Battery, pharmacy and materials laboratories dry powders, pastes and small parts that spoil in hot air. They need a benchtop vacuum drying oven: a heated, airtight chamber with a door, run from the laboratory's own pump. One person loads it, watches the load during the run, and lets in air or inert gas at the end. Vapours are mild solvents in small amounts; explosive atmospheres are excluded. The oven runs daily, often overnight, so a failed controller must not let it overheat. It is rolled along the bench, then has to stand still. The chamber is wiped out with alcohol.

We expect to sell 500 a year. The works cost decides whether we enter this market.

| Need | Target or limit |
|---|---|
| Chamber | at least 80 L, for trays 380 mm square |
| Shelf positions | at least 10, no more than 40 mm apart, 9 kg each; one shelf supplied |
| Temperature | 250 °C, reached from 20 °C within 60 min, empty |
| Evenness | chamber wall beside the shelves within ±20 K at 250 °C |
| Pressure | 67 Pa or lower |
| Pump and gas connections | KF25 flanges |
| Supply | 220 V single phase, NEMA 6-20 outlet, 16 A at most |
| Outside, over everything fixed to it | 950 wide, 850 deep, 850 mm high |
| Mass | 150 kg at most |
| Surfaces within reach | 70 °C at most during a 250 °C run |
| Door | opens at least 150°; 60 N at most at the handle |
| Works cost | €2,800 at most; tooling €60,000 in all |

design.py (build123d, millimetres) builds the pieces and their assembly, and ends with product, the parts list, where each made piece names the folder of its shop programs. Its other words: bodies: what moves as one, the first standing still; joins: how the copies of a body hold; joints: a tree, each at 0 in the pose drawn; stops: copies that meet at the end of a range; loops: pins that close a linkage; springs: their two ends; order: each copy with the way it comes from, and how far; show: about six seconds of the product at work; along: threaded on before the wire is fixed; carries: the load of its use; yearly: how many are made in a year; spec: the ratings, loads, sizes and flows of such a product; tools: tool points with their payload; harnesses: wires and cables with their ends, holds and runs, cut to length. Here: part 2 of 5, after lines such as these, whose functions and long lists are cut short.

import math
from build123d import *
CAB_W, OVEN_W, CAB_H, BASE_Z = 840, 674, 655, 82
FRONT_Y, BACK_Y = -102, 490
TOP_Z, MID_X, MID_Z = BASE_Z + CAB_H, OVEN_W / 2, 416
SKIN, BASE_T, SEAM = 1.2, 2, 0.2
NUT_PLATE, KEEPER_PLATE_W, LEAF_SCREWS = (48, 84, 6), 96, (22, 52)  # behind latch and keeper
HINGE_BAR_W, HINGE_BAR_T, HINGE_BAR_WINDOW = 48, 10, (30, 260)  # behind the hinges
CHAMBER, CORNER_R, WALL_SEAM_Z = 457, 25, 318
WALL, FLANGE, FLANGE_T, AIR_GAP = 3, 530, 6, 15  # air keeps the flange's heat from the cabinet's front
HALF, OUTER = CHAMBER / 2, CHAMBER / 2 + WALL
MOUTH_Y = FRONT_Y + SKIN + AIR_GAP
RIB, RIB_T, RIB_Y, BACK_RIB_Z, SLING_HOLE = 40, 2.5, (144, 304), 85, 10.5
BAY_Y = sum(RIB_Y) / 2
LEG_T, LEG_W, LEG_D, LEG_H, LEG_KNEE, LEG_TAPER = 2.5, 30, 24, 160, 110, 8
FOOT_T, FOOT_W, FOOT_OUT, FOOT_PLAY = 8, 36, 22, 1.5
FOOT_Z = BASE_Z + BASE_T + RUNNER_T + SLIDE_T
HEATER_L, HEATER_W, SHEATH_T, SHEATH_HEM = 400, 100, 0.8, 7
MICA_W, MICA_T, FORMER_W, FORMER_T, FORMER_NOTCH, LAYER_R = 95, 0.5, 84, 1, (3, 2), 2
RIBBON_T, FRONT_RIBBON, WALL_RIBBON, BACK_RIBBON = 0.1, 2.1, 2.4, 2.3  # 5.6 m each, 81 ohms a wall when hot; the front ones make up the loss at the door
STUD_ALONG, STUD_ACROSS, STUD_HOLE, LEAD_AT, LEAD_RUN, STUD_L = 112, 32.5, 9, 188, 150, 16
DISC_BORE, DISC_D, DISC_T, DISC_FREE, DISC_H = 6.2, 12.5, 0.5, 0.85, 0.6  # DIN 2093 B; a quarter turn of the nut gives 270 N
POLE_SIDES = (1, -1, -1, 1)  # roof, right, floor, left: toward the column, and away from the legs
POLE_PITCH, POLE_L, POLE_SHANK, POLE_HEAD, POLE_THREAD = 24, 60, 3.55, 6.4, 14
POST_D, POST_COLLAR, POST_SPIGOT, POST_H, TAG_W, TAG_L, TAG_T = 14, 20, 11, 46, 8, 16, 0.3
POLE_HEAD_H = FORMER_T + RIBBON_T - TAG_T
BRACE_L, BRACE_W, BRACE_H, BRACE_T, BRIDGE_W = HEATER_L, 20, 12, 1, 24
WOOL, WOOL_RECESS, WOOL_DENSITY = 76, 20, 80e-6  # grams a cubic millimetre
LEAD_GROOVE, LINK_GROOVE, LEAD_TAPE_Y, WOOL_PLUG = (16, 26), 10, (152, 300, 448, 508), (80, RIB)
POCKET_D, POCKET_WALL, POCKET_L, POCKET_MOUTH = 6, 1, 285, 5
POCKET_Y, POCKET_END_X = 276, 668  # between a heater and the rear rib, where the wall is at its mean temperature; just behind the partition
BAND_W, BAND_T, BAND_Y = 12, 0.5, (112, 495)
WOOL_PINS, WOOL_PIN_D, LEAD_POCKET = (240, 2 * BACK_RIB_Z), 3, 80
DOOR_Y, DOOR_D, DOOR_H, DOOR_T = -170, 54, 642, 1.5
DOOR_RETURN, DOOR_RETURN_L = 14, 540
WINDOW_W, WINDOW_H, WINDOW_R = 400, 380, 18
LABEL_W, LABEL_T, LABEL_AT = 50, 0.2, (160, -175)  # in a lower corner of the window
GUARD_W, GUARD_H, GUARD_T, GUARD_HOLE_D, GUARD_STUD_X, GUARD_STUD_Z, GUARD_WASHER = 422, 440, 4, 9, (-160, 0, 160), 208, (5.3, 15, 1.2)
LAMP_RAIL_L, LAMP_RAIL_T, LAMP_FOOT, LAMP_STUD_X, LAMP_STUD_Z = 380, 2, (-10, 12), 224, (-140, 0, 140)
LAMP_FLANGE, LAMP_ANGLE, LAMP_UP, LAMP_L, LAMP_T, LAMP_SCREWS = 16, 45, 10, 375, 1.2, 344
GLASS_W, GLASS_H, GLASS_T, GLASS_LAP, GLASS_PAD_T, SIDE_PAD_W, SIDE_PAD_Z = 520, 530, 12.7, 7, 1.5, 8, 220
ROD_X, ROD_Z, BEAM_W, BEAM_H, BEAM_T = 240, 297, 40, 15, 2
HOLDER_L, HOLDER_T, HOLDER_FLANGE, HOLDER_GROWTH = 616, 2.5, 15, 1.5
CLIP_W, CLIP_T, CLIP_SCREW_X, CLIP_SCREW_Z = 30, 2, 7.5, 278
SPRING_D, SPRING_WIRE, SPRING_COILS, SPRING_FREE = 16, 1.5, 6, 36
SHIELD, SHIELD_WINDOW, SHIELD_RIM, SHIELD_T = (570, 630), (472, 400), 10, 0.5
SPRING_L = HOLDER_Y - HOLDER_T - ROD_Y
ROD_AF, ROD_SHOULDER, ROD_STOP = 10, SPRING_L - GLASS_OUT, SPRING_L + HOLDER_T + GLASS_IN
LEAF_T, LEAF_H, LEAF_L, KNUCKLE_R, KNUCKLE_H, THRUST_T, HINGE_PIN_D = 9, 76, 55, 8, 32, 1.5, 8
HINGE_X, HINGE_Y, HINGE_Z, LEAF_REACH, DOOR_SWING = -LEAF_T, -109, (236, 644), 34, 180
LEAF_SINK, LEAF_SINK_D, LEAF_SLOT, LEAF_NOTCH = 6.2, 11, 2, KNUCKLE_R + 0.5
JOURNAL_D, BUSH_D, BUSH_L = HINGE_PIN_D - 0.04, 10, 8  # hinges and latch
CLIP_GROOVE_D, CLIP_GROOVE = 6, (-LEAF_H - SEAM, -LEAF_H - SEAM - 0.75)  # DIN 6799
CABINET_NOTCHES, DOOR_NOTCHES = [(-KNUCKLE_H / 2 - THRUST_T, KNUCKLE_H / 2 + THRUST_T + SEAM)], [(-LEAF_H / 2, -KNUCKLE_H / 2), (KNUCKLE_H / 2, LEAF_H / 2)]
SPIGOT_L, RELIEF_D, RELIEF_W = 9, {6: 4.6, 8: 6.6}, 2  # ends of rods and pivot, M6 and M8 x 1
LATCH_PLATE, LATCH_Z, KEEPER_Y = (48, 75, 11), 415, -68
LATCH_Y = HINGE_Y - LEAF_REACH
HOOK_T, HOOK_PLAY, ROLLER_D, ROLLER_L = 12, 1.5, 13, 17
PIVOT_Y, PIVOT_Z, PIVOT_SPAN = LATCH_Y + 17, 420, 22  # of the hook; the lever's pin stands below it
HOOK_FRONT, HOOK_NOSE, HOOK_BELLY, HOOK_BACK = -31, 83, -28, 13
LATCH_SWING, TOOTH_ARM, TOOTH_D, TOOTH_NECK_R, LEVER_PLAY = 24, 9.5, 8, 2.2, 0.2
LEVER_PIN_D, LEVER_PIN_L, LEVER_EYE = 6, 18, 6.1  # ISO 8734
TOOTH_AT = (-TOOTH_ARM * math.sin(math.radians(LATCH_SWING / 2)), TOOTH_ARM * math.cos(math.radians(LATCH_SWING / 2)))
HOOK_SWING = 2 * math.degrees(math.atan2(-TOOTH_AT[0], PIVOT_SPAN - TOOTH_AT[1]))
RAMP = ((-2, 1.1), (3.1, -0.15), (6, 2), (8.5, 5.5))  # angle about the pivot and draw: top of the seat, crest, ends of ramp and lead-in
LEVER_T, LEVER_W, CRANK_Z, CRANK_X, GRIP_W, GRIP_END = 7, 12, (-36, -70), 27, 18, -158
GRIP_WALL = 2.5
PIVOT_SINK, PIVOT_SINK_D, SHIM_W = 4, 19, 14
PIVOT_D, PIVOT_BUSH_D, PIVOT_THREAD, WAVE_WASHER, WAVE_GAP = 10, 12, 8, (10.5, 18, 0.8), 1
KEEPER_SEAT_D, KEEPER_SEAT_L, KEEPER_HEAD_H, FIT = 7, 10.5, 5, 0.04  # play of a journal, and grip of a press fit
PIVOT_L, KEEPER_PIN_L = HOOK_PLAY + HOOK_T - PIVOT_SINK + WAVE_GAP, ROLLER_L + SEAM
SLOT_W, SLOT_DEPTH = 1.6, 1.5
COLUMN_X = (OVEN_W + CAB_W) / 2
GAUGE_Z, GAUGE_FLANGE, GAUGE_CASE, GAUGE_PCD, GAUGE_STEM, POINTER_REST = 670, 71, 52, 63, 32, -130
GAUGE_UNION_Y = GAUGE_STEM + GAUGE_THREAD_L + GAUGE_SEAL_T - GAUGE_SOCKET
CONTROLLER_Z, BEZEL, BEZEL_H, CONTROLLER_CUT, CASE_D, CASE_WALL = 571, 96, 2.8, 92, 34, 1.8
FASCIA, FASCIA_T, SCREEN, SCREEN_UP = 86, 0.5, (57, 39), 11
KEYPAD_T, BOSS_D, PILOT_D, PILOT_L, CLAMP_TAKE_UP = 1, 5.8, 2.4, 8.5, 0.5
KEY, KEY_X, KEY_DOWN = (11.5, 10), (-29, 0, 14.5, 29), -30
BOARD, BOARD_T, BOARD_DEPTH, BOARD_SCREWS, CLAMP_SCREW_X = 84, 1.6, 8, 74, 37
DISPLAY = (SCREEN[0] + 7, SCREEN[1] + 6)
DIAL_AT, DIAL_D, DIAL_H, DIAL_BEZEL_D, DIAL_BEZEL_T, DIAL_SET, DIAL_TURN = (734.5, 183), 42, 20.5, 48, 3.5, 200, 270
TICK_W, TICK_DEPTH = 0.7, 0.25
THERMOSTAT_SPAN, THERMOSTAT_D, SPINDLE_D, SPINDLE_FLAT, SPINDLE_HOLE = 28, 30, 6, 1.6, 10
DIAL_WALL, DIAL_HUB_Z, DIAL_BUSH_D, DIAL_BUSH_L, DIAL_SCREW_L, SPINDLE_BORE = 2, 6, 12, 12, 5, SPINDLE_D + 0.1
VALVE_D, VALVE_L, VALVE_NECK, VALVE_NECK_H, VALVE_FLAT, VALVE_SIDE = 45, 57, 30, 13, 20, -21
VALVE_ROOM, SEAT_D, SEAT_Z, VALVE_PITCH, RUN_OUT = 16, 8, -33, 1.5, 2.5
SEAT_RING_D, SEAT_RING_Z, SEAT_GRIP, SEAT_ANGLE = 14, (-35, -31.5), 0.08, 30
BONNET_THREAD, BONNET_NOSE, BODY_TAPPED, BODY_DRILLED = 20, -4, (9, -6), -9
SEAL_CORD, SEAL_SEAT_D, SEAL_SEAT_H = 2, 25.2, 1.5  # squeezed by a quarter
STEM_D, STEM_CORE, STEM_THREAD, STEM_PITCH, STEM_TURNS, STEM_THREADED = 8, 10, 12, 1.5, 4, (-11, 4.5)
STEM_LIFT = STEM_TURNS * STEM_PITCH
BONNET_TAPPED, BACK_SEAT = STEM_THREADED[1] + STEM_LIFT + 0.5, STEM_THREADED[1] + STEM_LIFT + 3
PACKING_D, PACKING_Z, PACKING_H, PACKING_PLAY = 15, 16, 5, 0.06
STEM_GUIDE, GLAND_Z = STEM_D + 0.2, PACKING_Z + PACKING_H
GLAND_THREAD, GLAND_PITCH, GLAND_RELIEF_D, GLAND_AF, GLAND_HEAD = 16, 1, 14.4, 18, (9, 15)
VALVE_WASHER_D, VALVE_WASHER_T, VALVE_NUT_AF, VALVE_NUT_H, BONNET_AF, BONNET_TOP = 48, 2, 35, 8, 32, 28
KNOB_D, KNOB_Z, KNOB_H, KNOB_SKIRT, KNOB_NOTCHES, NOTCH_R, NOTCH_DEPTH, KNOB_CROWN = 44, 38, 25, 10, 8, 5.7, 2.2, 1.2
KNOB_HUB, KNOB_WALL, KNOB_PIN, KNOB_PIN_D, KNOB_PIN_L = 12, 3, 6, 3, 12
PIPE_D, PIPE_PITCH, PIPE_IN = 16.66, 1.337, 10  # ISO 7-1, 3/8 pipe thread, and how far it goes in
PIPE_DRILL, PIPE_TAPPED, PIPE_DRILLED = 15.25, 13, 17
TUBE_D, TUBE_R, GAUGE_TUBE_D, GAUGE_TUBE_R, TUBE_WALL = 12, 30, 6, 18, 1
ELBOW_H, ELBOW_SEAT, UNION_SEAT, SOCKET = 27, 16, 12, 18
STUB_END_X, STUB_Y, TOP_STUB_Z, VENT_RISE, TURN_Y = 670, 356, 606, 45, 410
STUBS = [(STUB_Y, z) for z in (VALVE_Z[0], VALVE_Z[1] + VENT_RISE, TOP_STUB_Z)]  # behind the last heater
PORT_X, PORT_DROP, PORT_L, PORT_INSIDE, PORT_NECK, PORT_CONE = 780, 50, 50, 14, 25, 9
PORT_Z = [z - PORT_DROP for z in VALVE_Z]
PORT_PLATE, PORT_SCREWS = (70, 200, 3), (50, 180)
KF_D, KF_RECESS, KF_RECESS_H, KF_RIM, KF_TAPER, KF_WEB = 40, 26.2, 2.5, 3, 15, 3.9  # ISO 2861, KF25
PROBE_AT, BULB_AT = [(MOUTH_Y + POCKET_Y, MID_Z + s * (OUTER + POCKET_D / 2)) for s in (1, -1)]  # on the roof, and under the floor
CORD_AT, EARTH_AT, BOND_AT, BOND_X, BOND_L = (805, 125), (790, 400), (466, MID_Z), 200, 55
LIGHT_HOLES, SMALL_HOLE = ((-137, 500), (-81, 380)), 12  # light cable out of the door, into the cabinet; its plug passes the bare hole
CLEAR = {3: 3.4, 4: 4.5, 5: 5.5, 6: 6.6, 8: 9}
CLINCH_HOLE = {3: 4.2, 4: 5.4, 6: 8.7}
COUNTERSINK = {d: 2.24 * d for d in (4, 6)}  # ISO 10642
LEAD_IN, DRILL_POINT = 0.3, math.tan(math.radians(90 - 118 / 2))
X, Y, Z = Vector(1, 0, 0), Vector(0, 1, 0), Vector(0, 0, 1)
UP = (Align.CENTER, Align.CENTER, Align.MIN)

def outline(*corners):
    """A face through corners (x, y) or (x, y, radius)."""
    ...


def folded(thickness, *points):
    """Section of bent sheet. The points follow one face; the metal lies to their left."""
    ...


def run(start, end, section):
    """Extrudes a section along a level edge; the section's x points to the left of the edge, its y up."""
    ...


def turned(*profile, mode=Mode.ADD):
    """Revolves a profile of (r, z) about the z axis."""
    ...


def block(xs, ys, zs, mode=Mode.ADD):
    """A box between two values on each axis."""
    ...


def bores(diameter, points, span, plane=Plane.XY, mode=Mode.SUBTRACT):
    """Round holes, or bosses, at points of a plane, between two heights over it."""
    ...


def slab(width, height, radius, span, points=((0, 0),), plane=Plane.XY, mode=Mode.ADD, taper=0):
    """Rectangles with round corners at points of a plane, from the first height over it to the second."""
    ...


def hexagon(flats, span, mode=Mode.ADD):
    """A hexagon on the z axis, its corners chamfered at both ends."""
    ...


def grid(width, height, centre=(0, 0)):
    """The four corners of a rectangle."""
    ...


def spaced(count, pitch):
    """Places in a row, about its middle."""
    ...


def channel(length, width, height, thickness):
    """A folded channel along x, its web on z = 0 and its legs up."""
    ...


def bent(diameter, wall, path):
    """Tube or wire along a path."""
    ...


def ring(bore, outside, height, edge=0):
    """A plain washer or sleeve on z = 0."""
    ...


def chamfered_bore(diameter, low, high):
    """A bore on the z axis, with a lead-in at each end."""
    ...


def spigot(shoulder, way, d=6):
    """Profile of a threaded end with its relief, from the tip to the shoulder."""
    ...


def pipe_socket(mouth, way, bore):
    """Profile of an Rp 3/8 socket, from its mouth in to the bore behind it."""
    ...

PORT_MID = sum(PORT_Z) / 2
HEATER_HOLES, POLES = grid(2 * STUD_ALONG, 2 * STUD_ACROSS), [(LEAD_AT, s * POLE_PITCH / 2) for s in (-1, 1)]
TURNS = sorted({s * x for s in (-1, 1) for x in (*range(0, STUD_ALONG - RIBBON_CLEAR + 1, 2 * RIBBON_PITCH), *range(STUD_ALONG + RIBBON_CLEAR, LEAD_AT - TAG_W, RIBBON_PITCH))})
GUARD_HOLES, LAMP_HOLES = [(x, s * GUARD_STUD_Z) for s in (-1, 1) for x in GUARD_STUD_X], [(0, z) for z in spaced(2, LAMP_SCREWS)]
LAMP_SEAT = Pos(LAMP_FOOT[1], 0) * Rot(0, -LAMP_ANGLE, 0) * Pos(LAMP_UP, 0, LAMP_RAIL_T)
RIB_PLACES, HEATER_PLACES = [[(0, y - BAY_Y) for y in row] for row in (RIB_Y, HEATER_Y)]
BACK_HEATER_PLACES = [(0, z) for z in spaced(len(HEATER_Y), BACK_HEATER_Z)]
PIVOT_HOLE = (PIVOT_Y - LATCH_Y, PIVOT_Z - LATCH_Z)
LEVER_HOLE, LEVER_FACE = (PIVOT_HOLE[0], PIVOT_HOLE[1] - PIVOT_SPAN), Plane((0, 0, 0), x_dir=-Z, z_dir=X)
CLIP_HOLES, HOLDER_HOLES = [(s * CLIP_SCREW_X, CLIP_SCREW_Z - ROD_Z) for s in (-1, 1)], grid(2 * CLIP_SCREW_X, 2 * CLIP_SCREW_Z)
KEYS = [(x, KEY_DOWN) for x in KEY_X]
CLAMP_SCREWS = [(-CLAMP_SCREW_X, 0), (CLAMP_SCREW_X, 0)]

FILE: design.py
def winding(width):
    """Wound double round the former, which lies on z = 0: straight over it and slanting under it.

    Its middle is hooked round the first tooth and the two halves take alternate notches, so that every run is held and both ends arrive at the tabs.
    """
    half, notch, tab = width / 2, FORMER_W / 2 - FORMER_NOTCH[1], POLE_PITCH / 2 + TAG_L
    wrap, top = notch + RIBBON_T, (FORMER_T, FORMER_T + RIBBON_T)
    with BuildPart() as part:
        with BuildSketch() as under:
            for a, b in zip(TURNS, TURNS[2:]):
                line = [(a, wrap), (a, notch), (b, -notch), (b, -wrap)]
                Polygon(*[(x - half, y) for x, y in line], *[(x + half, y) for x, y in line[::-1]], align=None)
        extrude(under.sketch, amount=RIBBON_T, dir=-Z)
        block((TURNS[0] - half, TURNS[1] + half), (-wrap, width - wrap), (-RIBBON_T, 0))
        slab(width, RIBBON_T, 0, (0, FORMER_T), [(x, s * (notch + wrap) / 2) for s, turns in ((1, TURNS[:-2]), (-1, TURNS)) for x in turns])
        slab(width, 2 * wrap, 0, top, [(x, 0) for x in TURNS[:-2]])
        for x, y in zip(TURNS[-2:], (tab, -tab)):
            block((x - half, x + half), (-wrap, y), top)
            block((x - half, LEAD_AT + half), (y - half, y + half), top)
    return part.part


def make_front_heater():
    return winding(FRONT_RIBBON)


def make_wall_heater():
    return winding(WALL_RIBBON)


def make_back_heater():
    return winding(BACK_RIBBON)


def make_terminal_tab():
    """The ribbon's cold end. It is brazed to the pole at the origin, and keeps it from turning."""
    with BuildPart() as part:
        with BuildSketch() as strip:
            with Locations((0, TAG_L / 2)):
                SlotCenterToCenter(TAG_L, TAG_W, 90)
        extrude(strip.sketch, amount=TAG_T)
        Hole(2.1)
    return part.part


def make_heater_pole():
    """M4 terminal; the shoulder of its head lies on z = 0."""
    head, shank, low = POLE_HEAD / 2, POLE_SHANK / 2, -POLE_HEAD_H
    with BuildPart() as part:
        turned((0, low), (head, low, 0.3), (head, 0), (shank, 0, 0.2), (shank, POLE_L - POLE_THREAD), (2, POLE_L - POLE_THREAD), (2, POLE_L), (0, POLE_L))
    return part.part


def make_pole_insulator():
    """Stands on the lid at z = 0, and leads a pole out of the heat. The bridge clamps its collar, and takes a pull on the lead."""
    bore, r, collar = CLEAR[4] / 2, POST_D / 2, POST_COLLAR / 2
    with BuildPart() as part:
        turned((bore, -SHEATH_T), (POST_SPIGOT / 2, -SHEATH_T), (POST_SPIGOT / 2, 0), (collar - 0.5, 0), (collar, 0.5), (collar, BRACE_H - 0.5), (collar - 0.5, BRACE_H), (r, BRACE_H),
               (r, POST_H - 1), (r - 1, POST_H), (bore, POST_H))
    return part.part


def make_heater_brace():
    with BuildPart() as part:
        channel(BRACE_L, BRACE_W, BRACE_H, BRACE_T)
        bores(7, [(s * STUD_ALONG, 0) for s in (-1, 1)], (0, BRACE_T))
    return part.part


def make_pole_bridge():
    """Welded across a heater's two braces, over the collars of its insulators."""
    with BuildPart() as part:
        slab(BRIDGE_W, 2 * STUD_ACROSS + BRACE_W, 2, (0, BRACE_T), [(LEAD_AT, 0)])
        bores(POST_D + 0.6, POLES, (0, BRACE_T))
    return part.part


def make_disc_spring():
    """As fitted; it keeps a heater on its wall while the stack settles and grows."""
    with BuildPart() as part:
        turned((DISC_D / 2, 0), (DISC_D / 2, DISC_T), (DISC_BORE / 2, DISC_H), (DISC_BORE / 2, DISC_H - DISC_T))
    return part.part


def lead_ways(places, side=1):
    """Holes for the poles of a row of heaters, hollows round their lugs, and a groove for the links between them."""
    poles = side * LEAD_AT
    bores(POST_D + 2, [(poles, y + across) for _, y in places for _, across in POLES], (0, WOOL))
    bores(LEAD_POCKET, [(poles, y) for _, y in places], (POST_H, WOOL))
    block((poles - LINK_GROOVE / 2, poles + LINK_GROOVE / 2), (places[0][1], places[-1][1]), (WOOL - LEAD_GROOVE[1], WOOL), Mode.SUBTRACT)


def wool(side, upright=False):
    """A slab on a wall at z = 0, with y from the middle between the ribs. The poles lie toward side * x; an upright wall has its legs opposite them."""
    half, front, rear = OUTER + WOOL if upright else OUTER, FLANGE_T - BAY_Y, CHAMBER + WALL + WOOL - BAY_Y
    leads, (_, first), (_, last) = side * LEAD_RUN, HEATER_PLACES[0], HEATER_PLACES[-1]
    block((-half, half), (front, rear), (0, WOOL))
    slab(2 * (OUTER + RIB), RIB, 0, (0, RIB), RIB_PLACES, mode=Mode.SUBTRACT)
    if upright:
        slab(LEG_H + 2, RIB, 0, (0, RIB + LEG_D), [(-side * (MID_Z - FOOT_Z - FOOT_T - LEG_H / 2), y) for _, y in RIB_PLACES], mode=Mode.SUBTRACT)
    block((-HEATER_L / 2 - 5, HEATER_L / 2 + 5), (front, last + HEATER_W / 2 + 5), (0, WOOL_RECESS), Mode.SUBTRACT)
    lead_ways(HEATER_PLACES, side)
    block((leads - LEAD_GROOVE[0] / 2, leads + LEAD_GROOVE[0] / 2), (first, rear), (WOOL - LEAD_GROOVE[1], WOOL), Mode.SUBTRACT)  # the leads lie under the bands


def pocket_way(side):
    slab(OUTER, 2 * POCKET_D, 0, (0, POCKET_D + 1), [(side * OUTER / 2, POCKET_Y - BAY_Y)], mode=Mode.SUBTRACT)


def make_roof_insulation():
    with BuildPart() as part:
        wool(POLE_SIDES[0])
        pocket_way(1)
        slab(*WOOL_PLUG, 0, (RIB, WOOL), RIB_PLACES, mode=Mode.SUBTRACT)  # eye bolts reach the ribs' nuts
    return part.part


def make_insulation_plug():
    with BuildPart() as part:
        Box(*WOOL_PLUG, WOOL - RIB, align=UP)
    return part.part


def make_floor_insulation():
    with BuildPart() as part:
        wool(POLE_SIDES[2])
        pocket_way(-1)
    return part.part


def make_left_insulation():
    with BuildPart() as part:
        wool(POLE_SIDES[3], upright=True)
    return part.part


def make_right_insulation():
    with BuildPart() as part:
        wool(POLE_SIDES[1], upright=True)
        bores(25, [(MID_Z - z, y - MOUTH_Y - BAY_Y) for y, z in STUBS], (0, WOOL))
        bores(POCKET_D + 1, [(MID_Z - z, POCKET_Y - BAY_Y) for _, z in (PROBE_AT, BULB_AT)], (0, WOOL))
    return part.part


def make_back_insulation():
    with BuildPart() as part:
        slab(2 * OUTER, 2 * OUTER, 0, (0, WOOL))
        slab(2 * OUTER, RIB, 0, (0, RIB), [(0, s * BACK_RIB_Z) for s in (-1, 1)], mode=Mode.SUBTRACT)
        slab(HEATER_L + 10, HEATER_W + 16, 0, (0, WOOL_RECESS), BACK_HEATER_PLACES, mode=Mode.SUBTRACT)
        lead_ways(BACK_HEATER_PLACES)
        bores(5, grid(*WOOL_PINS), (0, WOOL))
        bores(10, [(BOND_X, BACK_RIB_Z)], (0, WOOL))
    return part.part


def make_insulation_band():
    side = 2 * (OUTER + WOOL)
    with BuildPart() as part:
        slab(side + 2 * BAND_T, side + 2 * BAND_T, BAND_T, (-BAND_W / 2, BAND_W / 2))
        slab(side, side, 0, (-BAND_W / 2, BAND_W / 2), mode=Mode.SUBTRACT)
    return part.part


# Door


def make_door_pan():
    """Its face lies on z = 0, y points down; the corners are welded shut and ground."""
    x, y, bend = OVEN_W / 2, DOOR_H / 2, 2 * DOOR_T
    with BuildPart() as part:
        sides = folded(DOOR_T, (DOOR_RETURN - x, DOOR_D), (-x, DOOR_D), (-x, 0), (x, 0), (x, DOOR_D), (x - DOOR_RETURN, DOOR_D))
        extrude(Plane.XZ * sides, amount=y - bend, both=True)
        for end in (-1, 1):  # the returns stop short of the beams
            block((-x, x), (end * DOOR_RETURN_L / 2, end * y), (DOOR_D - bend, DOOR_D), Mode.SUBTRACT)
        for s in (-1, 1):
            run((s * (x - bend), s * y), (s * (bend - x), s * y), folded(DOOR_T, (0, DOOR_D), (0, 0), (bend + 1, 0)))
            block((s * x, s * (x - DOOR_T)), (-y, y), (bend, DOOR_D - bend))  # ears that close the corners
            for end in (-1, 1):
                block((s * x, s * (x - DOOR_T)), (end * (DOOR_RETURN_L / 2 + DOOR_T), end * y), (bend, DOOR_D))
            block((DOOR_T + SEAM - x, x - DOOR_T - SEAM), (s * y, s * (y - DOOR_T)), (bend, DOOR_D))
        slab(WINDOW_W, WINDOW_H, WINDOW_R, (0, DOOR_T), mode=Mode.SUBTRACT)
        screws = lambda z: grid(*LEAF_SCREWS[::-1], (MID_Z - z, LATCH_Y - DOOR_Y))
        bores(CLEAR[6], [p for z in HINGE_Z for p in screws(z)], (-x, DOOR_T - x), Plane.YZ)
        bores(CLEAR[6], screws(LATCH_Z), (x - DOOR_T, x), Plane.YZ)
        bores(SMALL_HOLE, [(MID_Z - LIGHT_HOLES[0][1], LIGHT_HOLES[0][0] - DOOR_Y)], (-x, DOOR_T - x), Plane.YZ)
    return part.part


def make_door_beam():
    """Runs from the hinge bar to the far side of the pan, and carries two rods of the glass"""
    side = OVEN_W / 2 - DOOR_T
    with BuildPart() as part:
        channel(2 * side, BEAM_W, BEAM_H, BEAM_T)
        block((-side, HINGE_BAR_T - side), (-BEAM_W, BEAM_W), (0, BEAM_H), Mode.SUBTRACT)
        chamfer(part.edges().filter_by(Axis.Y).group_by(Axis.Z)[-1].group_by(Axis.X)[-1], DOOR_T)  # clears the pan's bend
        bores(CLINCH_HOLE[6], [(-ROD_X, 0), (ROD_X, 0)], (0, BEAM_T))
    return part.part


def make_heat_shield():
    """Bright sheet between the hot glass and the door's paint and wires; the rods clamp it to the beams"""
    with BuildPart() as part:
        channel(*SHIELD[::-1], SHIELD_RIM, SHIELD_T)
        slab(*SHIELD_WINDOW[::-1], WINDOW_R, (0, SHIELD_T), mode=Mode.SUBTRACT)
        bores(CLEAR[6], grid(2 * ROD_Z, 2 * ROD_X), (0, SHIELD_T))
    return part.part


def make_guard_pane():
    with BuildPart() as part:
        slab(GUARD_W, GUARD_H, 10, (0, GUARD_T))
        bores(GUARD_HOLE_D, GUARD_HOLES, (0, GUARD_T))  # wide, and the lock nuts only snug: the pane grows when warm
    return part.part


def make_warning_label():
    """Hot surface; it sticks on the outside of the guard pane, and y points up"""
    with BuildPart() as part:
        extrude(outline((-LABEL_W / 2, 0, 3), (LABEL_W / 2, 0, 3), (0, LABEL_W * math.sqrt(3) / 2, 3)), amount=LABEL_T)
    return part.part


def make_lamp_rail():
    """Bolted to the door's skin along x = 0, which cools it; its sloping flange aims an LED strip into the chamber"""
    (heel, fold), slope = LAMP_FOOT, math.radians(LAMP_ANGLE)
    with BuildPart() as part:
        section = folded(LAMP_RAIL_T, (heel, 0), (fold, 0), (fold + LAMP_FLANGE * math.cos(slope), LAMP_FLANGE * math.sin(slope)))
        extrude(Plane.XZ * section, amount=LAMP_RAIL_L / 2, both=True)
        bores(7, [(0, z) for z in LAMP_STUD_Z], (0, LAMP_RAIL_T))
        bores(CLEAR[3], LAMP_HOLES, (-LAMP_RAIL_T, 0), Plane(LAMP_SEAT))
    return part.part


def make_led_strip():
    with BuildPart() as part:
        slab(10, LAMP_L, 0, (0, LAMP_T))
        slab(5, 5, 0, (LAMP_T, 2.6), [(0, 20 * k) for k in range(-8, 9)])
        bores(CLEAR[3], LAMP_HOLES, (0, LAMP_T))
    return part.part


def make_glass():
    with BuildPart() as part:
        slab(GLASS_W, GLASS_H, 5, (0, GLASS_T))
        chamfer(part.edges().group_by(Axis.Z)[0] + part.edges().group_by(Axis.Z)[-1], 1)
    return part.part


def make_glass_holder():
    """An angle along one side of the glass, sliding on two rods at x = 0. It takes the springs' moment itself, and presses flat on its pads at z = 0"""
    side, through = GLASS_W / 2 + GLASS_PAD_T + HOLDER_T - ROD_X, (-HOLDER_T, 0)
    with BuildPart() as part:
        section = folded(HOLDER_T, (-CLIP_W / 2, -HOLDER_T), (side, -HOLDER_T), (side, HOLDER_FLANGE - HOLDER_T))
        extrude(Plane.XZ * section, amount=HOLDER_L / 2, both=True)
        with BuildSketch() as ways:  # it hangs on its upper rod, and grows past the lower one
            with Locations(*[(0, y) for y in spaced(2, 2 * ROD_Z - HOLDER_GROWTH)]):
                SlotOverall(CLEAR[8] + HOLDER_GROWTH, CLEAR[8], 90)
        extrude(ways.sketch, amount=-HOLDER_T, mode=Mode.SUBTRACT)
        bores(4, HOLDER_HOLES, through)
    return part.part


def make_glass_clip():
    edge, height = GLASS_H / 2 - ROD_Z, GLASS_T + 2 * GLASS_PAD_T
    with BuildPart() as part:
        section = folded(CLIP_T, (edge - GLASS_LAP, height), (edge + GLASS_PAD_T, height), (edge + GLASS_PAD_T, 0), (-12, 0))
        extrude(Plane.YZ * section, amount=CLIP_W / 2, both=True)
        bores(CLEAR[4], CLIP_HOLES, (0, CLIP_T))
    return part.part


def make_glass_pad():
    """U profile round the edge of the glass"""
    edge, t, height = GLASS_H / 2 - ROD_Z, GLASS_PAD_T, GLASS_T + 2 * GLASS_PAD_T
    lap = edge - GLASS_LAP
    with BuildPart() as part:
        section = outline((lap, 0), (edge + t, 0, CLIP_T), (edge + t, height, CLIP_T), (lap, height), (lap, height - t), (edge, height - t), (edge, t), (lap, t))
        extrude(Plane.YZ * section, amount=CLIP_W / 2, both=True)
    return part.part


def make_side_pad():
    """Between the side of the glass and a holder's flange"""
    with BuildPart() as part:
        Box(GLASS_PAD_T, CLIP_W, SIDE_PAD_W)
    return part.part


def make_glass_rod():
    """M6 into the beam below z = 0, then a hexagon that guides the spring, a journal for the holder, and M6 for the stop nut"""
    with BuildPart() as part:
        turned(*spigot(0, -1), (4, 0), (4, ROD_STOP - LEAD_IN), (4 - LEAD_IN, ROD_STOP), *spigot(ROD_STOP, 1)[::-1])
        hexagon(ROD_AF, (0, ROD_SHOULDER))
    return part.part


def make_glass_spring():
    return ring(SPRING_D - 2 * SPRING_WIRE, SPRING_D, SPRING_L)


def leaf(way, slot, notches):
    """A hinge leaf about its pin; it lies on a wall at x = LEAF_T and reaches toward way * y."""
    with BuildSketch() as section:
        Circle(KNUCKLE_R)
        add(outline(*[(0, 0), (LEAF_T, 0), (LEAF_T, way * LEAF_L), (0, way * LEAF_L, 3)][::way]))
    extrude(section.sketch, amount=LEAF_H / 2, both=True)
    for span in notches:
        block((-LEAF_T, LEAF_T), (-LEAF_NOTCH, LEAF_NOTCH), span, Mode.SUBTRACT)
    for width, depth in ((CLEAR[6], LEAF_T), (LEAF_SINK_D, LEAF_SINK)):
        with BuildSketch(Plane.YZ) as holes:
            with Locations(*grid(*LEAF_SCREWS, (way * LEAF_REACH, 0))):
                SlotOverall(width + slot, width) if slot else Circle(width / 2)
        extrude(holes.sketch, amount=depth, mode=Mode.SUBTRACT)


def make_cabinet_leaf():
    with BuildPart() as part:
        leaf(1, LEAF_SLOT, CABINET_NOTCHES)
        chamfered_bore(HINGE_PIN_D, -LEAF_H / 2, LEAF_H / 2)
    return part.part


def make_door_leaf():
    with BuildPart() as part:
        leaf(-1, 0, DOOR_NOTCHES)
        chamfered_bore(BUSH_D, -KNUCKLE_H / 2, KNUCKLE_H / 2)
    return part.part


def make_pivot_bush():
    """ISO 3547, lined with PTFE, so that no stainless runs on stainless"""
    return ring(HINGE_PIN_D, BUSH_D + 0.04, BUSH_L, LEAD_IN)


def make_latch_bush():
    return ring(PIVOT_D, PIVOT_BUSH_D + FIT, BUSH_L, LEAD_IN)


def make_hinge_pin():
    r, root, tip = JOURNAL_D / 2, CLIP_GROOVE_D / 2, CLIP_GROOVE[0] - 3
    with BuildPart() as part:
        turned((0, 2), (5.5, 2), (6, 1.5), (6, 0), (r, 0), (r, CLIP_GROOVE[0]), (root, CLIP_GROOVE[0]), (root, CLIP_GROOVE[1]), (r, CLIP_GROOVE[1]), (r, tip + 0.7), (r - 0.7, tip), (0, tip))
    return part.part


def make_thrust_washer():
    return ring(HINGE_PIN_D + 0.2, 2 * KNUCKLE_R, THRUST_T)


def latch_plate():
    """Base and keeper lie on z = 0, with x toward the back and y up."""
    width, height, thickness = LATCH_PLATE
    with BuildPart() as plate:
        slab(width, height, 5, (0, thickness))
        fillet(plate.edges().group_by(Axis.Z)[-1], 1)
        with Locations(*[(x, y, thickness) for x, y in grid(*LEAF_SCREWS)]):
            CounterSinkHole(CLEAR[6] / 2, COUNTERSINK[6] / 2, counter_sink_angle=90)
    add(plate.part)


def make_latch_base():
    with BuildPart() as part:
        latch_plate()
        bores(PIVOT_THREAD, [PIVOT_HOLE], (0, LATCH_PLATE[2]))
        bores(LEVER_PIN_D, [LEVER_HOLE], (0, LATCH_PLATE[2]))
    return part.part


def make_keeper():
    with BuildPart() as part:
        latch_plate()
        bores(KEEPER_SEAT_D, [(0, 0)], (0, LATCH_PLATE[2]))
    return part.part


def hook_side():
    """About the pivot, x toward the back. Behind the roller a lead-in catches the door, a ramp draws it over a crest, and its springs settle it 0.4 into the seat beyond.

    If the door is shut with the hook down, the bevel under the nose lifts it onto the roller.
    """
    roller = Vector(KEEPER_Y - PIVOT_Y, LATCH_Z - PIVOT_Z)
    out, throat = roller.normalized(), roller.Y + ROLLER_D / 2
    seat, crest, knee, tip = [(roller + out * (ROLLER_D / 2 + draw)).rotate(Axis.Z, -angle) for angle, draw in RAMP]
    corner = crest + (seat - crest) * ((throat - crest.Y) / (seat - crest).Y)
    return outline((HOOK_FRONT, HOOK_BELLY, 10), (12, HOOK_BELLY, 4), (19, -5, 20), (roller.X - 8, throat, 10), (corner.X, corner.Y, 6), (crest.X, crest.Y, 3), (knee.X, knee.Y, 10), (tip.X, tip.Y, 1.5),
                   (HOOK_NOSE - 9, tip.Y, 2), (HOOK_NOSE, 1, 8), (HOOK_NOSE, HOOK_BACK, 8), (-3, HOOK_BACK, 8), (HOOK_FRONT, -9, 10))


def lever_pocket():
    """In the hook's inner face: a socket for the lever's tooth, and two flanks that stop the lever, open and just past shut"""
    r, bar, mesh = (TOOTH_D + LEVER_PLAY) / 2, LEVER_W / 2, TOOTH_ARM - PIVOT_SPAN
    socket = [Vector(x, y).rotate(Axis.Z, -HOOK_SWING / 2) for x, y in ((r, mesh - 1.3), (r, mesh + r), (-r, mesh + r), (-r, mesh - 1.3))]
    opened, shut = [[(Vector(x, y).rotate(Axis.Z, -share * LATCH_SWING) - Y * PIVOT_SPAN).rotate(Axis.Z, -share * HOOK_SWING) for y in (top, -22)] for x, top, share in ((-bar, 4, 1), (bar, 5, -0.1))]
    corners = zip([*socket, *opened, *shut[::-1]], (0, 3.5, 3.5, 0, 3.5, 0, 0, 3.5))
    return outline(*[(c.X, c.Y, radius) if radius else (c.X, c.Y) for c, radius in corners])


def make_latch_hook():
    with BuildPart() as part:
        extrude(hook_side(), amount=HOOK_T)
        bores(PIVOT_SINK_D, [(0, 0)], (HOOK_T - PIVOT_SINK, HOOK_T))
        chamfered_bore(PIVOT_BUSH_D, 0, HOOK_T - PIVOT_SINK)
        extrude(lever_pocket(), amount=LEVER_T + LEVER_PLAY, mode=Mode.SUBTRACT)
    return part.part


def lever_side():
    neck, tang, (top, knee), end, head = LEVER_T / 2, GRIP_W / 2 - GRIP_WALL, CRANK_Z, GRIP_END + GRIP_WALL, TOOTH_ARM + TOOTH_D / 2 + 0.5
    return outline((-neck, head), (-neck, top, 8), (CRANK_X - tang, knee + 1, 10), (CRANK_X - tang, end, 3.5), (CRANK_X + tang, end, 3.5), (CRANK_X + tang, knee - 1, 12), (neck, top, 4), (neck, head))


def lever_head(length):
    """The lever's eye and tooth on a length of its bar; x runs toward the back"""
    with BuildSketch() as head:
        Circle(LEVER_W / 2)
        Rectangle(LEVER_W, length, align=(Align.CENTER, Align.MAX))
        with Locations(TOOTH_AT):
            Circle(TOOTH_D / 2)
        fillet(head.vertices().sort_by_distance(Vector(TOOTH_AT) / 2)[:2], TOOTH_NECK_R)
    return head.sketch


def make_latch_lever():
    """Its pin is at the origin, y points up. The tooth turns the hook the other way: a pull lifts the hook and opens the door, a push shuts and latches it."""
    with BuildPart() as part:
        extrude(lever_side(), amount=LEVER_W / 2, both=True)
        extrude(LEVER_FACE * lever_head(-GRIP_END), amount=CRANK_X + GRIP_W, both=True, mode=Mode.INTERSECT)
        bores(LEVER_EYE, [(0, 0)], (-LEVER_T, LEVER_T), LEVER_FACE)
    return part.part


def make_latch_grip():
    (top, knee), thin, wide = CRANK_Z, LEVER_T / 2 + 2, GRIP_W / 2
    with BuildPart() as part:
        side = outline((-thin, top), (CRANK_X - wide, knee, 8), (CRANK_X - wide, GRIP_END, 6), (CRANK_X + wide, GRIP_END, 6), (CRANK_X + wide, knee, 14), (thin, top))
        extrude(side, amount=LEVER_W / 2 + GRIP_WALL, taper=1)
        fillet([e for e in part.edges().group_by(Axis.Z)[-1] if e.center().Y < top - 1], 3)
        mirror(about=Plane.XY)
        add(make_latch_lever(), mode=Mode.SUBTRACT)
    return part.part


def make_latch_pivot():
    """M8 x 1 below z = 0, a journal, and a head. Its slot is for a screwdriver"""
    r, head, top = (PIVOT_D - FIT) / 2, WAVE_WASHER[1] / 2, HOOK_PLAY + HOOK_T
    with BuildPart() as part:
        turned(*spigot(0, -1, PIVOT_THREAD), (r - 0.2, 0), (r, 0.2), (r, PIVOT_L), (head, PIVOT_L), (head, top - 0.6), (head - 0.6, top), (0, top))
        block((-SLOT_W / 2, SLOT_W / 2), (-head, head), (top - SLOT_DEPTH, top), Mode.SUBTRACT)
    return part.part


def make_latch_shim():
    """Hook and lever run on it."""
    with BuildPart() as part:
        with BuildSketch() as plate:
            with Locations((0, -PIVOT_SPAN / 2)):
                SlotCenterToCenter(PIVOT_SPAN, SHIM_W, 90)
        extrude(plate.sketch, amount=HOOK_PLAY)
        for size, y in ((PIVOT_D, 0), (LEVER_PIN_D, -PIVOT_SPAN)):
            bores(size + 0.3, [(0, y)], (0, HOOK_PLAY))
    return part.part


def make_keeper_pin():
    """Pressed into the keeper up to its shoulder at z = 0; the roller turns under its head."""
    seat, r, head, top = (KEEPER_SEAT_D + FIT) / 2, JOURNAL_D / 2, ROLLER_D / 2, KEEPER_PIN_L + KEEPER_HEAD_H
    with BuildPart() as part:
        turned((0, -KEEPER_SEAT_L), (seat - LEAD_IN, -KEEPER_SEAT_L), (seat, 1 - KEEPER_SEAT_L), (seat, 0), (r, 0), (r, KEEPER_PIN_L), (head, KEEPER_PIN_L), (head, top - 1), (head - 1, top), (0, top))
    return part.part


def make_keeper_roller():
    return ring(HINGE_PIN_D, ROLLER_D, ROLLER_L, LEAD_IN)

# Valves: z points out of the column


def make_valve_body():
    """Angle valve: the chamber's line comes in behind the seat, the port's line at the side."""
    r, neck, seal, bonnet = VALVE_D / 2, VALVE_NECK / 2, SEAL_SEAT_D / 2, BONNET_THREAD / 2
    core, room, floor = bonnet - VALVE_PITCH / 2, VALVE_ROOM / 2, VALVE_NECK_H - SEAL_SEAT_H
    with BuildPart() as part:
        turned((r - 1, -VALVE_L), (r, 1 - VALVE_L), (r, -SKIN - 0.5), (r - 0.5, -SKIN), (neck, -SKIN), (neck, VALVE_NECK_H - 1), (neck - 1, VALVE_NECK_H),
               (seal, VALVE_NECK_H), (seal, floor), (bonnet + 0.15, floor), (bonnet + 0.15, BODY_TAPPED[0] + 0.15), (bonnet, BODY_TAPPED[0]), (bonnet, BODY_TAPPED[1]),
               (core, BODY_TAPPED[1]), (core, BODY_DRILLED), (room, BODY_DRILLED - (core - room) * DRILL_POINT), (room, SEAT_RING_Z[1]),
               *[(SEAT_RING_D / 2, z) for z in SEAT_RING_Z[::-1]], (SEAT_D / 2, SEAT_RING_Z[0]), *pipe_socket(-VALVE_L, 1, SEAT_D)[::-1])
        block((VALVE_FLAT, r), (-r, r), (-VALVE_L, -SKIN), Mode.SUBTRACT)
        with Locations(Plane.YZ.offset(VALVE_FLAT).location * Pos(0, VALVE_SIDE)):  # Rp 3/8
            Cylinder(PIPE_DRILL / 2, 2 * VALVE_FLAT, mode=Mode.SUBTRACT)
            CounterSinkHole(PIPE_D / 2, PIPE_D / 2 + LEAD_IN, PIPE_TAPPED, 90)
    return part.part


def make_valve_seat():
    """A soft ring under the stem's cone; it is pressed in, and drawn with a tap to be renewed."""
    (low, high), r, bore = SEAT_RING_Z, (SEAT_RING_D + SEAT_GRIP) / 2, SEAT_D / 2
    with BuildPart() as part:
        turned((bore, low), (r - 0.5, low), (r, low + 0.5), (r, high), (bore + (high - SEAT_Z) * math.tan(math.radians(SEAT_ANGLE)), high), (bore, SEAT_Z))
    return part.part


def make_valve_washer():
    return ring(VALVE_NECK + 0.5, VALVE_WASHER_D, VALVE_WASHER_T)


def make_valve_nut():
    with BuildPart() as part:
        hexagon(VALVE_NUT_AF, (0, VALVE_NUT_H))
        chamfered_bore(VALVE_NECK, 0, VALVE_NUT_H)
    return part.part


def make_bonnet_seal():
    with BuildPart() as part:
        Torus((BONNET_THREAD + SEAL_CORD) / 2, SEAL_CORD / 2)
    return part.part


def back_seat(r):
    """A point of the cone in the bonnet on which the open stem stops."""
    return r, BACK_SEAT + ((STEM_THREAD - STEM_PITCH) / 2 - r) * DRILL_POINT


def make_valve_bonnet():
    r, stem, core, guide, gland = BONNET_THREAD / 2, STEM_THREAD / 2, (STEM_THREAD - STEM_PITCH) / 2, STEM_GUIDE / 2, GLAND_THREAD / 2
    with BuildPart() as part:
        turned((0, BONNET_NOSE), (r - 1, BONNET_NOSE), (r, BONNET_NOSE + 1), (r, VALVE_NECK_H), (12, VALVE_NECK_H), (12, BONNET_TOP - 1), (11, BONNET_TOP), (0, BONNET_TOP))
        hexagon(BONNET_AF, (VALVE_NECK_H, VALVE_NECK_H + 10))
        turned((0, BONNET_NOSE), (stem + LEAD_IN, BONNET_NOSE), (stem, BONNET_NOSE + LEAD_IN), (stem, BONNET_TAPPED), (core, BONNET_TAPPED), back_seat(core), back_seat(guide),
               (guide, PACKING_Z), (PACKING_D / 2, PACKING_Z), (PACKING_D / 2, GLAND_Z), (gland, GLAND_Z), (gland, BONNET_TOP - LEAD_IN), (gland + LEAD_IN, BONNET_TOP), (0, BONNET_TOP),
               mode=Mode.SUBTRACT)
    return part.part


def make_valve_stem():
    """Drawn shut: its 60 degree cone lies in the seat."""
    cone, r, core, top = 1 / math.tan(math.radians(SEAT_ANGLE)), STEM_THREAD / 2, STEM_CORE / 2, KNOB_Z + 16
    needle = [(radius, SEAT_Z + (radius - SEAT_D / 2) * cone) for radius in (2, core)]
    collar = [(radius, z - STEM_LIFT) for radius, z in (back_seat(core), back_seat(STEM_D / 2))]
    low, high = STEM_THREADED
    with BuildPart() as part:
        turned((0, needle[0][1]), *needle, (core, low), (r, low + 1), (r, high - 1), (core, high), *collar, (STEM_D / 2, top - 1), (STEM_D / 2 - 0.5, top), (0, top))
        bores(KNOB_PIN_D, [(0, KNOB_Z + KNOB_PIN)], (-r, r), Plane.XZ)
    return part.part


def make_valve_packing():
    """Drawn as it goes in; the gland squeezes it onto the stem."""
    return ring(STEM_D + PACKING_PLAY, PACKING_D - PACKING_PLAY, PACKING_H, LEAD_IN)


def make_valve_gland():
    """Its nose stands on the packing at z = 0."""
    r, nose, relief, head = GLAND_THREAD / 2, PACKING_D / 2 - 0.15, GLAND_RELIEF_D / 2, GLAND_HEAD[0]
    with BuildPart() as part:
        turned((0, 0), (nose, 0), (nose, 2), (r, 2.7), (r, head - RELIEF_W), (relief, head - RELIEF_W), (relief, head), (0, head))
        hexagon(GLAND_AF, GLAND_HEAD)
        chamfered_bore(STEM_GUIDE, 0, GLAND_HEAD[1])
    return part.part


def notched_wheel(inset, top):
    """The knob's rim from the skirt's edge up, or the hollow that follows it inside."""
    r, notch, height, draft = KNOB_D / 2 - inset, NOTCH_R + inset, top - KNOB_SKIRT, 0.25
    with BuildPart() as part:
        with Locations((0, 0, KNOB_SKIRT)):
            Cone(r, r - draft, height, align=UP)
            with PolarLocations(KNOB_D / 2 + NOTCH_R - NOTCH_DEPTH, KNOB_NOTCHES, 180 / KNOB_NOTCHES):
                Cone(notch, notch + draft, height, align=UP, mode=Mode.SUBTRACT)
        fillet([e for e in part.edges(Select.NEW) if e.bounding_box().size.Z > 1], 2)
    return part.part


def knob_moulding():
    r, hub, bore, face = KNOB_D / 2, KNOB_HUB / 2, STEM_D / 2, KNOB_H - KNOB_CROWN
    roof = face - KNOB_WALL + 0.3
    with BuildPart() as part:
        add(notched_wheel(0, KNOB_H + 1))
        turned((0, 0), (r + 0.1, 0), (r + 0.1, face, 4), (r - 5.5, face), (r - 6.5, face + KNOB_CROWN / 2), (8, KNOB_H, 130), (0, KNOB_H), mode=Mode.INTERSECT)
        add(notched_wheel(KNOB_WALL, roof), mode=Mode.SUBTRACT)
        turned((bore + 0.24, 0), (hub, 0), (hub + 0.2, roof), (bore + 0.03, roof))
        fillet(part.edges().filter_by(Plane.XY).filter_by_position(Axis.Z, roof - 0.01, roof + 0.01), 0.7)
    return part.part


def make_valve_knob():
    with BuildPart() as part:
        add(knob_moulding())
        bores(KNOB_PIN_D, [(0, KNOB_PIN)], (-KNOB_HUB, KNOB_HUB), Plane.XZ)
    return part.part


# Vacuum lines. Each tube starts at the origin, along +y.


def chamber_tube_path(rise=0):
    """From a valve back, and round to a stub that lies higher by rise."""
    aside, turn = Vector(STUB_END_X + ELBOW_H - COLUMN_X, 0, rise), Y * (TURN_Y - VALVE_L - UNION_SEAT)
    with BuildLine() as path:
        Line((0, 0, 0), turn)
        ThreePointArc(turn, turn + (aside + Y * aside.length) / 2, turn + aside)
        Line(turn + aside, turn + aside + Y * (STUB_Y + ELBOW_SEAT - TURN_Y))
    return path.wire()


def make_chamber_tube():
    with BuildPart() as part:
        bent(TUBE_D, TUBE_WALL, chamber_tube_path())
    return part.part


def make_vent_tube():
    with BuildPart() as part:
        bent(TUBE_D, TUBE_WALL, chamber_tube_path(VENT_RISE))
    return part.part


def port_tube_path():
    aside, length = PORT_X - COLUMN_X - VALVE_FLAT - ELBOW_H, BACK_Y - PORT_INSIDE - UNION_SEAT + VALVE_SIDE - ELBOW_SEAT
    with BuildLine() as path:
        FilletPolyline((0, 0, 0), (0, 220, 0), (aside, 320, -PORT_DROP), (aside, length, -PORT_DROP), radius=TUBE_R)
    return path.wire()


def make_port_tube():
    with BuildPart() as part:
        bent(TUBE_D, TUBE_WALL, port_tube_path())
    return part.part


def gauge_tube_path():
    aside, down, turn = STUB_END_X + ELBOW_H - COLUMN_X, TOP_STUB_Z - GAUGE_Z, TURN_Y + GAUGE_TUBE_R - GAUGE_UNION_Y - SOCKET
    with BuildLine() as path:
        FilletPolyline((0, 0, 0), (0, turn, 0), (aside, turn, down), (aside, STUB_Y + ELBOW_SEAT - GAUGE_UNION_Y - SOCKET, down), radius=GAUGE_TUBE_R)
    return path.wire()


def make_gauge_tube():
    with BuildPart() as part:
        bent(GAUGE_TUBE_D, TUBE_WALL, gauge_tube_path())
    return part.part


def make_port():
    """ISO 2861 KF25 flange on a neck with an Rp 3/8 thread."""
    rim, neck = PORT_L - KF_RIM, PORT_NECK / 2
    with BuildPart() as part:
        turned((neck - 1, 0), (neck - 0.5, 0.5), (neck - 0.5, PORT_INSIDE + PORT_PLATE[2]), (neck + 1, PORT_INSIDE + PORT_PLATE[2]),
               (neck + 1, rim - (KF_D / 2 - neck - 1) * math.tan(math.radians(KF_TAPER))), (KF_D / 2, rim), (KF_D / 2, PORT_L), (KF_RECESS / 2, PORT_L),
               (KF_RECESS / 2, PORT_L - KF_RECESS_H), (11, PORT_L - KF_RECESS_H), (PIPE_DRILL / 2, PORT_L - PORT_CONE), *pipe_socket(0, 1, PIPE_DRILL)[::-1])
    return part.part


def make_port_plate():
    with BuildPart() as part:
        slab(*PORT_PLATE[:2], 5, (0, PORT_PLATE[2]))
        bores(PORT_NECK - 0.8, [(0, z - PORT_MID) for z in PORT_Z], (0, PORT_PLATE[2]))
        bores(CLEAR[5], grid(*PORT_SCREWS), (0, PORT_PLATE[2]))
    return part.part


# Controller and safety dial: z points out of the column, whose face is z = 0


def make_controller_case():
    """The back of its bezel lies on z = 0."""
    body, cored = CONTROLLER_CUT - 0.6, PILOT_L + CASE_WALL - CASE_D
    with BuildPart() as part:
        slab(BEZEL, BEZEL, 1.5, (0, BEZEL_H), taper=1.5)
        fillet(part.edges().group_by(Axis.Z)[-1], 0.6)
        slab(body, body, 2.3, (0, -CASE_D), taper=0.5)
        fillet(part.faces().filter_by(Plane.XY).sort_by(Axis.Z)[1].inner_wires()[0].edges(), 0.25)
        with BuildSketch() as room:  # the clamp's two bosses are tied to the wall
            Rectangle(body - 2 * CASE_WALL, body - 2 * CASE_WALL)
            for x, y in CLAMP_SCREWS:
                with Locations((x, y)):
                    Circle(BOSS_D / 2 + 0.3, mode=Mode.SUBTRACT)
                with Locations((x + math.copysign(BOSS_D, x), y)):
                    Rectangle(2 * BOSS_D, 1.55, mode=Mode.SUBTRACT)
            fillet(room.vertices(), 0.5)
        with BuildPart(mode=Mode.SUBTRACT) as core:
            extrude(room.sketch, amount=CASE_D, dir=-Z, taper=-0.5)
            with Locations(*[(x, y, -BOARD_DEPTH) for x, y in grid(BOARD_SCREWS, BOARD_SCREWS)]):
                Cone(BOSS_D / 2, BOSS_D / 2 + 0.1, BOARD_DEPTH, align=UP, mode=Mode.SUBTRACT)
            fillet(core.edges().group_by(Axis.Z)[-1], 0.5)
        for points, depth in ((grid(BOARD_SCREWS, BOARD_SCREWS), BOARD_DEPTH), (CLAMP_SCREWS, CASE_D)):
            with Locations(*[(x, y, -depth) for x, y in points]):
                Cone(PILOT_D / 2, PILOT_D / 2 - 0.1, PILOT_L, align=UP, mode=Mode.SUBTRACT)
        with Locations(*[(x, y, cored) for x, y in CLAMP_SCREWS]):  # cored from under the fascia
            Cone(1.6, 2.1, BEZEL_H - cored, align=UP, mode=Mode.SUBTRACT)
        slab(FASCIA + 0.6, FASCIA + 0.6, 1.3, (BEZEL_H - FASCIA_T, BEZEL_H), mode=Mode.SUBTRACT)
        fillet(part.faces().filter_by(Plane.XY).sort_by(Axis.Z)[-2].outer_wire().edges(), 0.3)
        slab(SCREEN[0] + 1, SCREEN[1] + 1, 1, (0, BEZEL_H), [(0, SCREEN_UP)], mode=Mode.SUBTRACT)
        slab(KEY[0] + 0.6, KEY[1] + 0.6, 2.3, (0, BEZEL_H), KEYS, mode=Mode.SUBTRACT)
    return part.part


def make_fascia():
    with BuildPart() as part:
        slab(FASCIA, FASCIA, 1, (0, FASCIA_T))
        slab(SCREEN[0] + 0.4, SCREEN[1] + 0.4, 0.5, (0, FASCIA_T), [(0, SCREEN_UP)], mode=Mode.SUBTRACT)
        slab(KEY[0] + 0.6, KEY[1] + 0.6, 2.3, (0, FASCIA_T), KEYS, mode=Mode.SUBTRACT)
    return part.part


def make_keypad():
    """Four keys on a mat, whose ribs stand on the board; each key has a plunger just clear of a tact switch 5 high."""
    mat = (-KEYPAD_T, 0)
    with BuildPart() as part:
        slab(73, 14, 2, mat, [(0, KEY_DOWN)])
        bores(7.4, grid(BOARD_SCREWS, BOARD_SCREWS), mat)
        slab(*KEY, 2, (0, BEZEL_H + 0.5), KEYS)
        bores(4, KEYS, (5.3 - BOARD_DEPTH, 0), mode=Mode.ADD)
        slab(60, 1.5, 0, (0, -BOARD_DEPTH), [(0, KEY_DOWN + s * 6.25) for s in (-1, 1)])
    return part.part


def make_display():
    """Backlit module; it stands on the board at z = 0."""
    with BuildPart() as part:
        slab(*DISPLAY, 0, (0, BOARD_DEPTH - 0.5))
        slab(*SCREEN, 0.5, (0, BOARD_DEPTH + BEZEL_H - 0.2))
    return part.part


def make_controller_board():
    with BuildPart() as part:
        slab(BOARD, BOARD, 2, (0, BOARD_T))
        bores(3.2, grid(BOARD_SCREWS, BOARD_SCREWS), (0, BOARD_T))
        slab(19, 9, 3, (0, BOARD_T), [(s * BOARD / 2, 0) for s in (-1, 1)], mode=Mode.SUBTRACT)  # round the long bosses
    return part.part


def make_controller_clamp():
    """Its legs bear on the back of the column; the screws spring its web down onto the case, and so draw the bezel tight"""
    with BuildPart() as part:
        channel(CONTROLLER_CUT, CONTROLLER_CUT + 2 + 2 * SKIN, CASE_D + CLAMP_TAKE_UP, SKIN)
        slab(64, 64, 4, (0, SKIN), mode=Mode.SUBTRACT)  # for the board's plugs
        bores(3.2, CLAMP_SCREWS, (0, SKIN))
    return part.part


def make_dial_bezel():
    r, screws = DIAL_BEZEL_D / 2, [(x, 0) for x in spaced(2, THERMOSTAT_SPAN)]
    with BuildPart() as part:
        with BuildSketch() as plan:
            Circle(r)
            add(outline((-2.6, r - 2), (2.6, r - 2), (0, r + 3)))  # index
            fillet(plan.vertices().filter_by_position(Axis.Y, r - 1, r + 4), 0.9)
        extrude(plan.sketch, amount=DIAL_BEZEL_T, taper=1)
        fillet(part.edges().group_by(Axis.Z)[-1], 0.7)
        with BuildPart(mode=Mode.SUBTRACT) as hollow:
            Cylinder(r - DIAL_WALL, DIAL_BEZEL_T / 3, align=UP)
            bores(COUNTERSINK[4] + 1, screws, (0, DIAL_BEZEL_T))
            fillet(hollow.edges().group_by(Axis.Z)[-1], 0.6)
        Hole(SPINDLE_HOLE / 2)
        with Locations(*[(x, y, DIAL_BEZEL_T) for x, y in screws]):
            CounterSinkHole(CLEAR[4] / 2, COUNTERSINK[4] / 2, counter_sink_angle=90)
    return part.part


def tick(length):
    """A round-ended groove from the origin toward -x."""
    with BuildPart() as part:
        revolve(outline((-length, 0), (0, 0), (0, TICK_W / 2, 0.3), (-length, TICK_W / 2, 0.3)), axis=Axis.X)
    return part.part


def dial_moulding():
    r, hub, mouth, roof = DIAL_D / 2, DIAL_BUSH_D / 2 + DIAL_WALL, DIAL_HUB_Z + 1, DIAL_HUB_Z + DIAL_BUSH_L
    with BuildPart() as part:
        turned((r - DIAL_WALL, 0), (r, 0), (r - 1, DIAL_H, 2), (0, DIAL_H), (0, mouth), (hub, mouth, 0.5), (hub + 0.12, roof, 0.8), (r - 1.2 - DIAL_WALL, roof, 0.8))
        add(Pos(0, 0, DIAL_HUB_Z) * dial_bush_blank(), mode=Mode.SUBTRACT)
        bores(SPINDLE_BORE + 1, [(0, 0)], (mouth, roof))
        with Locations((0, 0, DIAL_H + TICK_W / 2 - TICK_DEPTH)):
            for count, length in ((26, 2), (6, 4)):  # a tick for each 10 and each 50 degrees C
                with PolarLocations(r - 3.1, count, 90, DIAL_TURN, endpoint=True):
                    add(tick(length), mode=Mode.SUBTRACT)
    return part.part


def make_dial():
    with BuildPart() as part:
        add(dial_moulding())
        bores(CLEAR[3], [(0, DIAL_HUB_Z + DIAL_BUSH_L / 2)], (-DIAL_D, 0), Plane.XZ)  # the set screw passes skirt and hub to its thread in the bush
    return part.part


def dial_bush_blank():
    return ring(SPINDLE_BORE, DIAL_BUSH_D, DIAL_BUSH_L, 0.5)


def make_dial_bush():
    """Knurled, and moulded into the dial; its set screw bears on the spindle's flat"""
    with BuildPart() as part:
        add(dial_bush_blank())
        bores(3, [(0, DIAL_BUSH_L / 2)], (-DIAL_BUSH_D, 0), Plane.XZ)
    return part.part
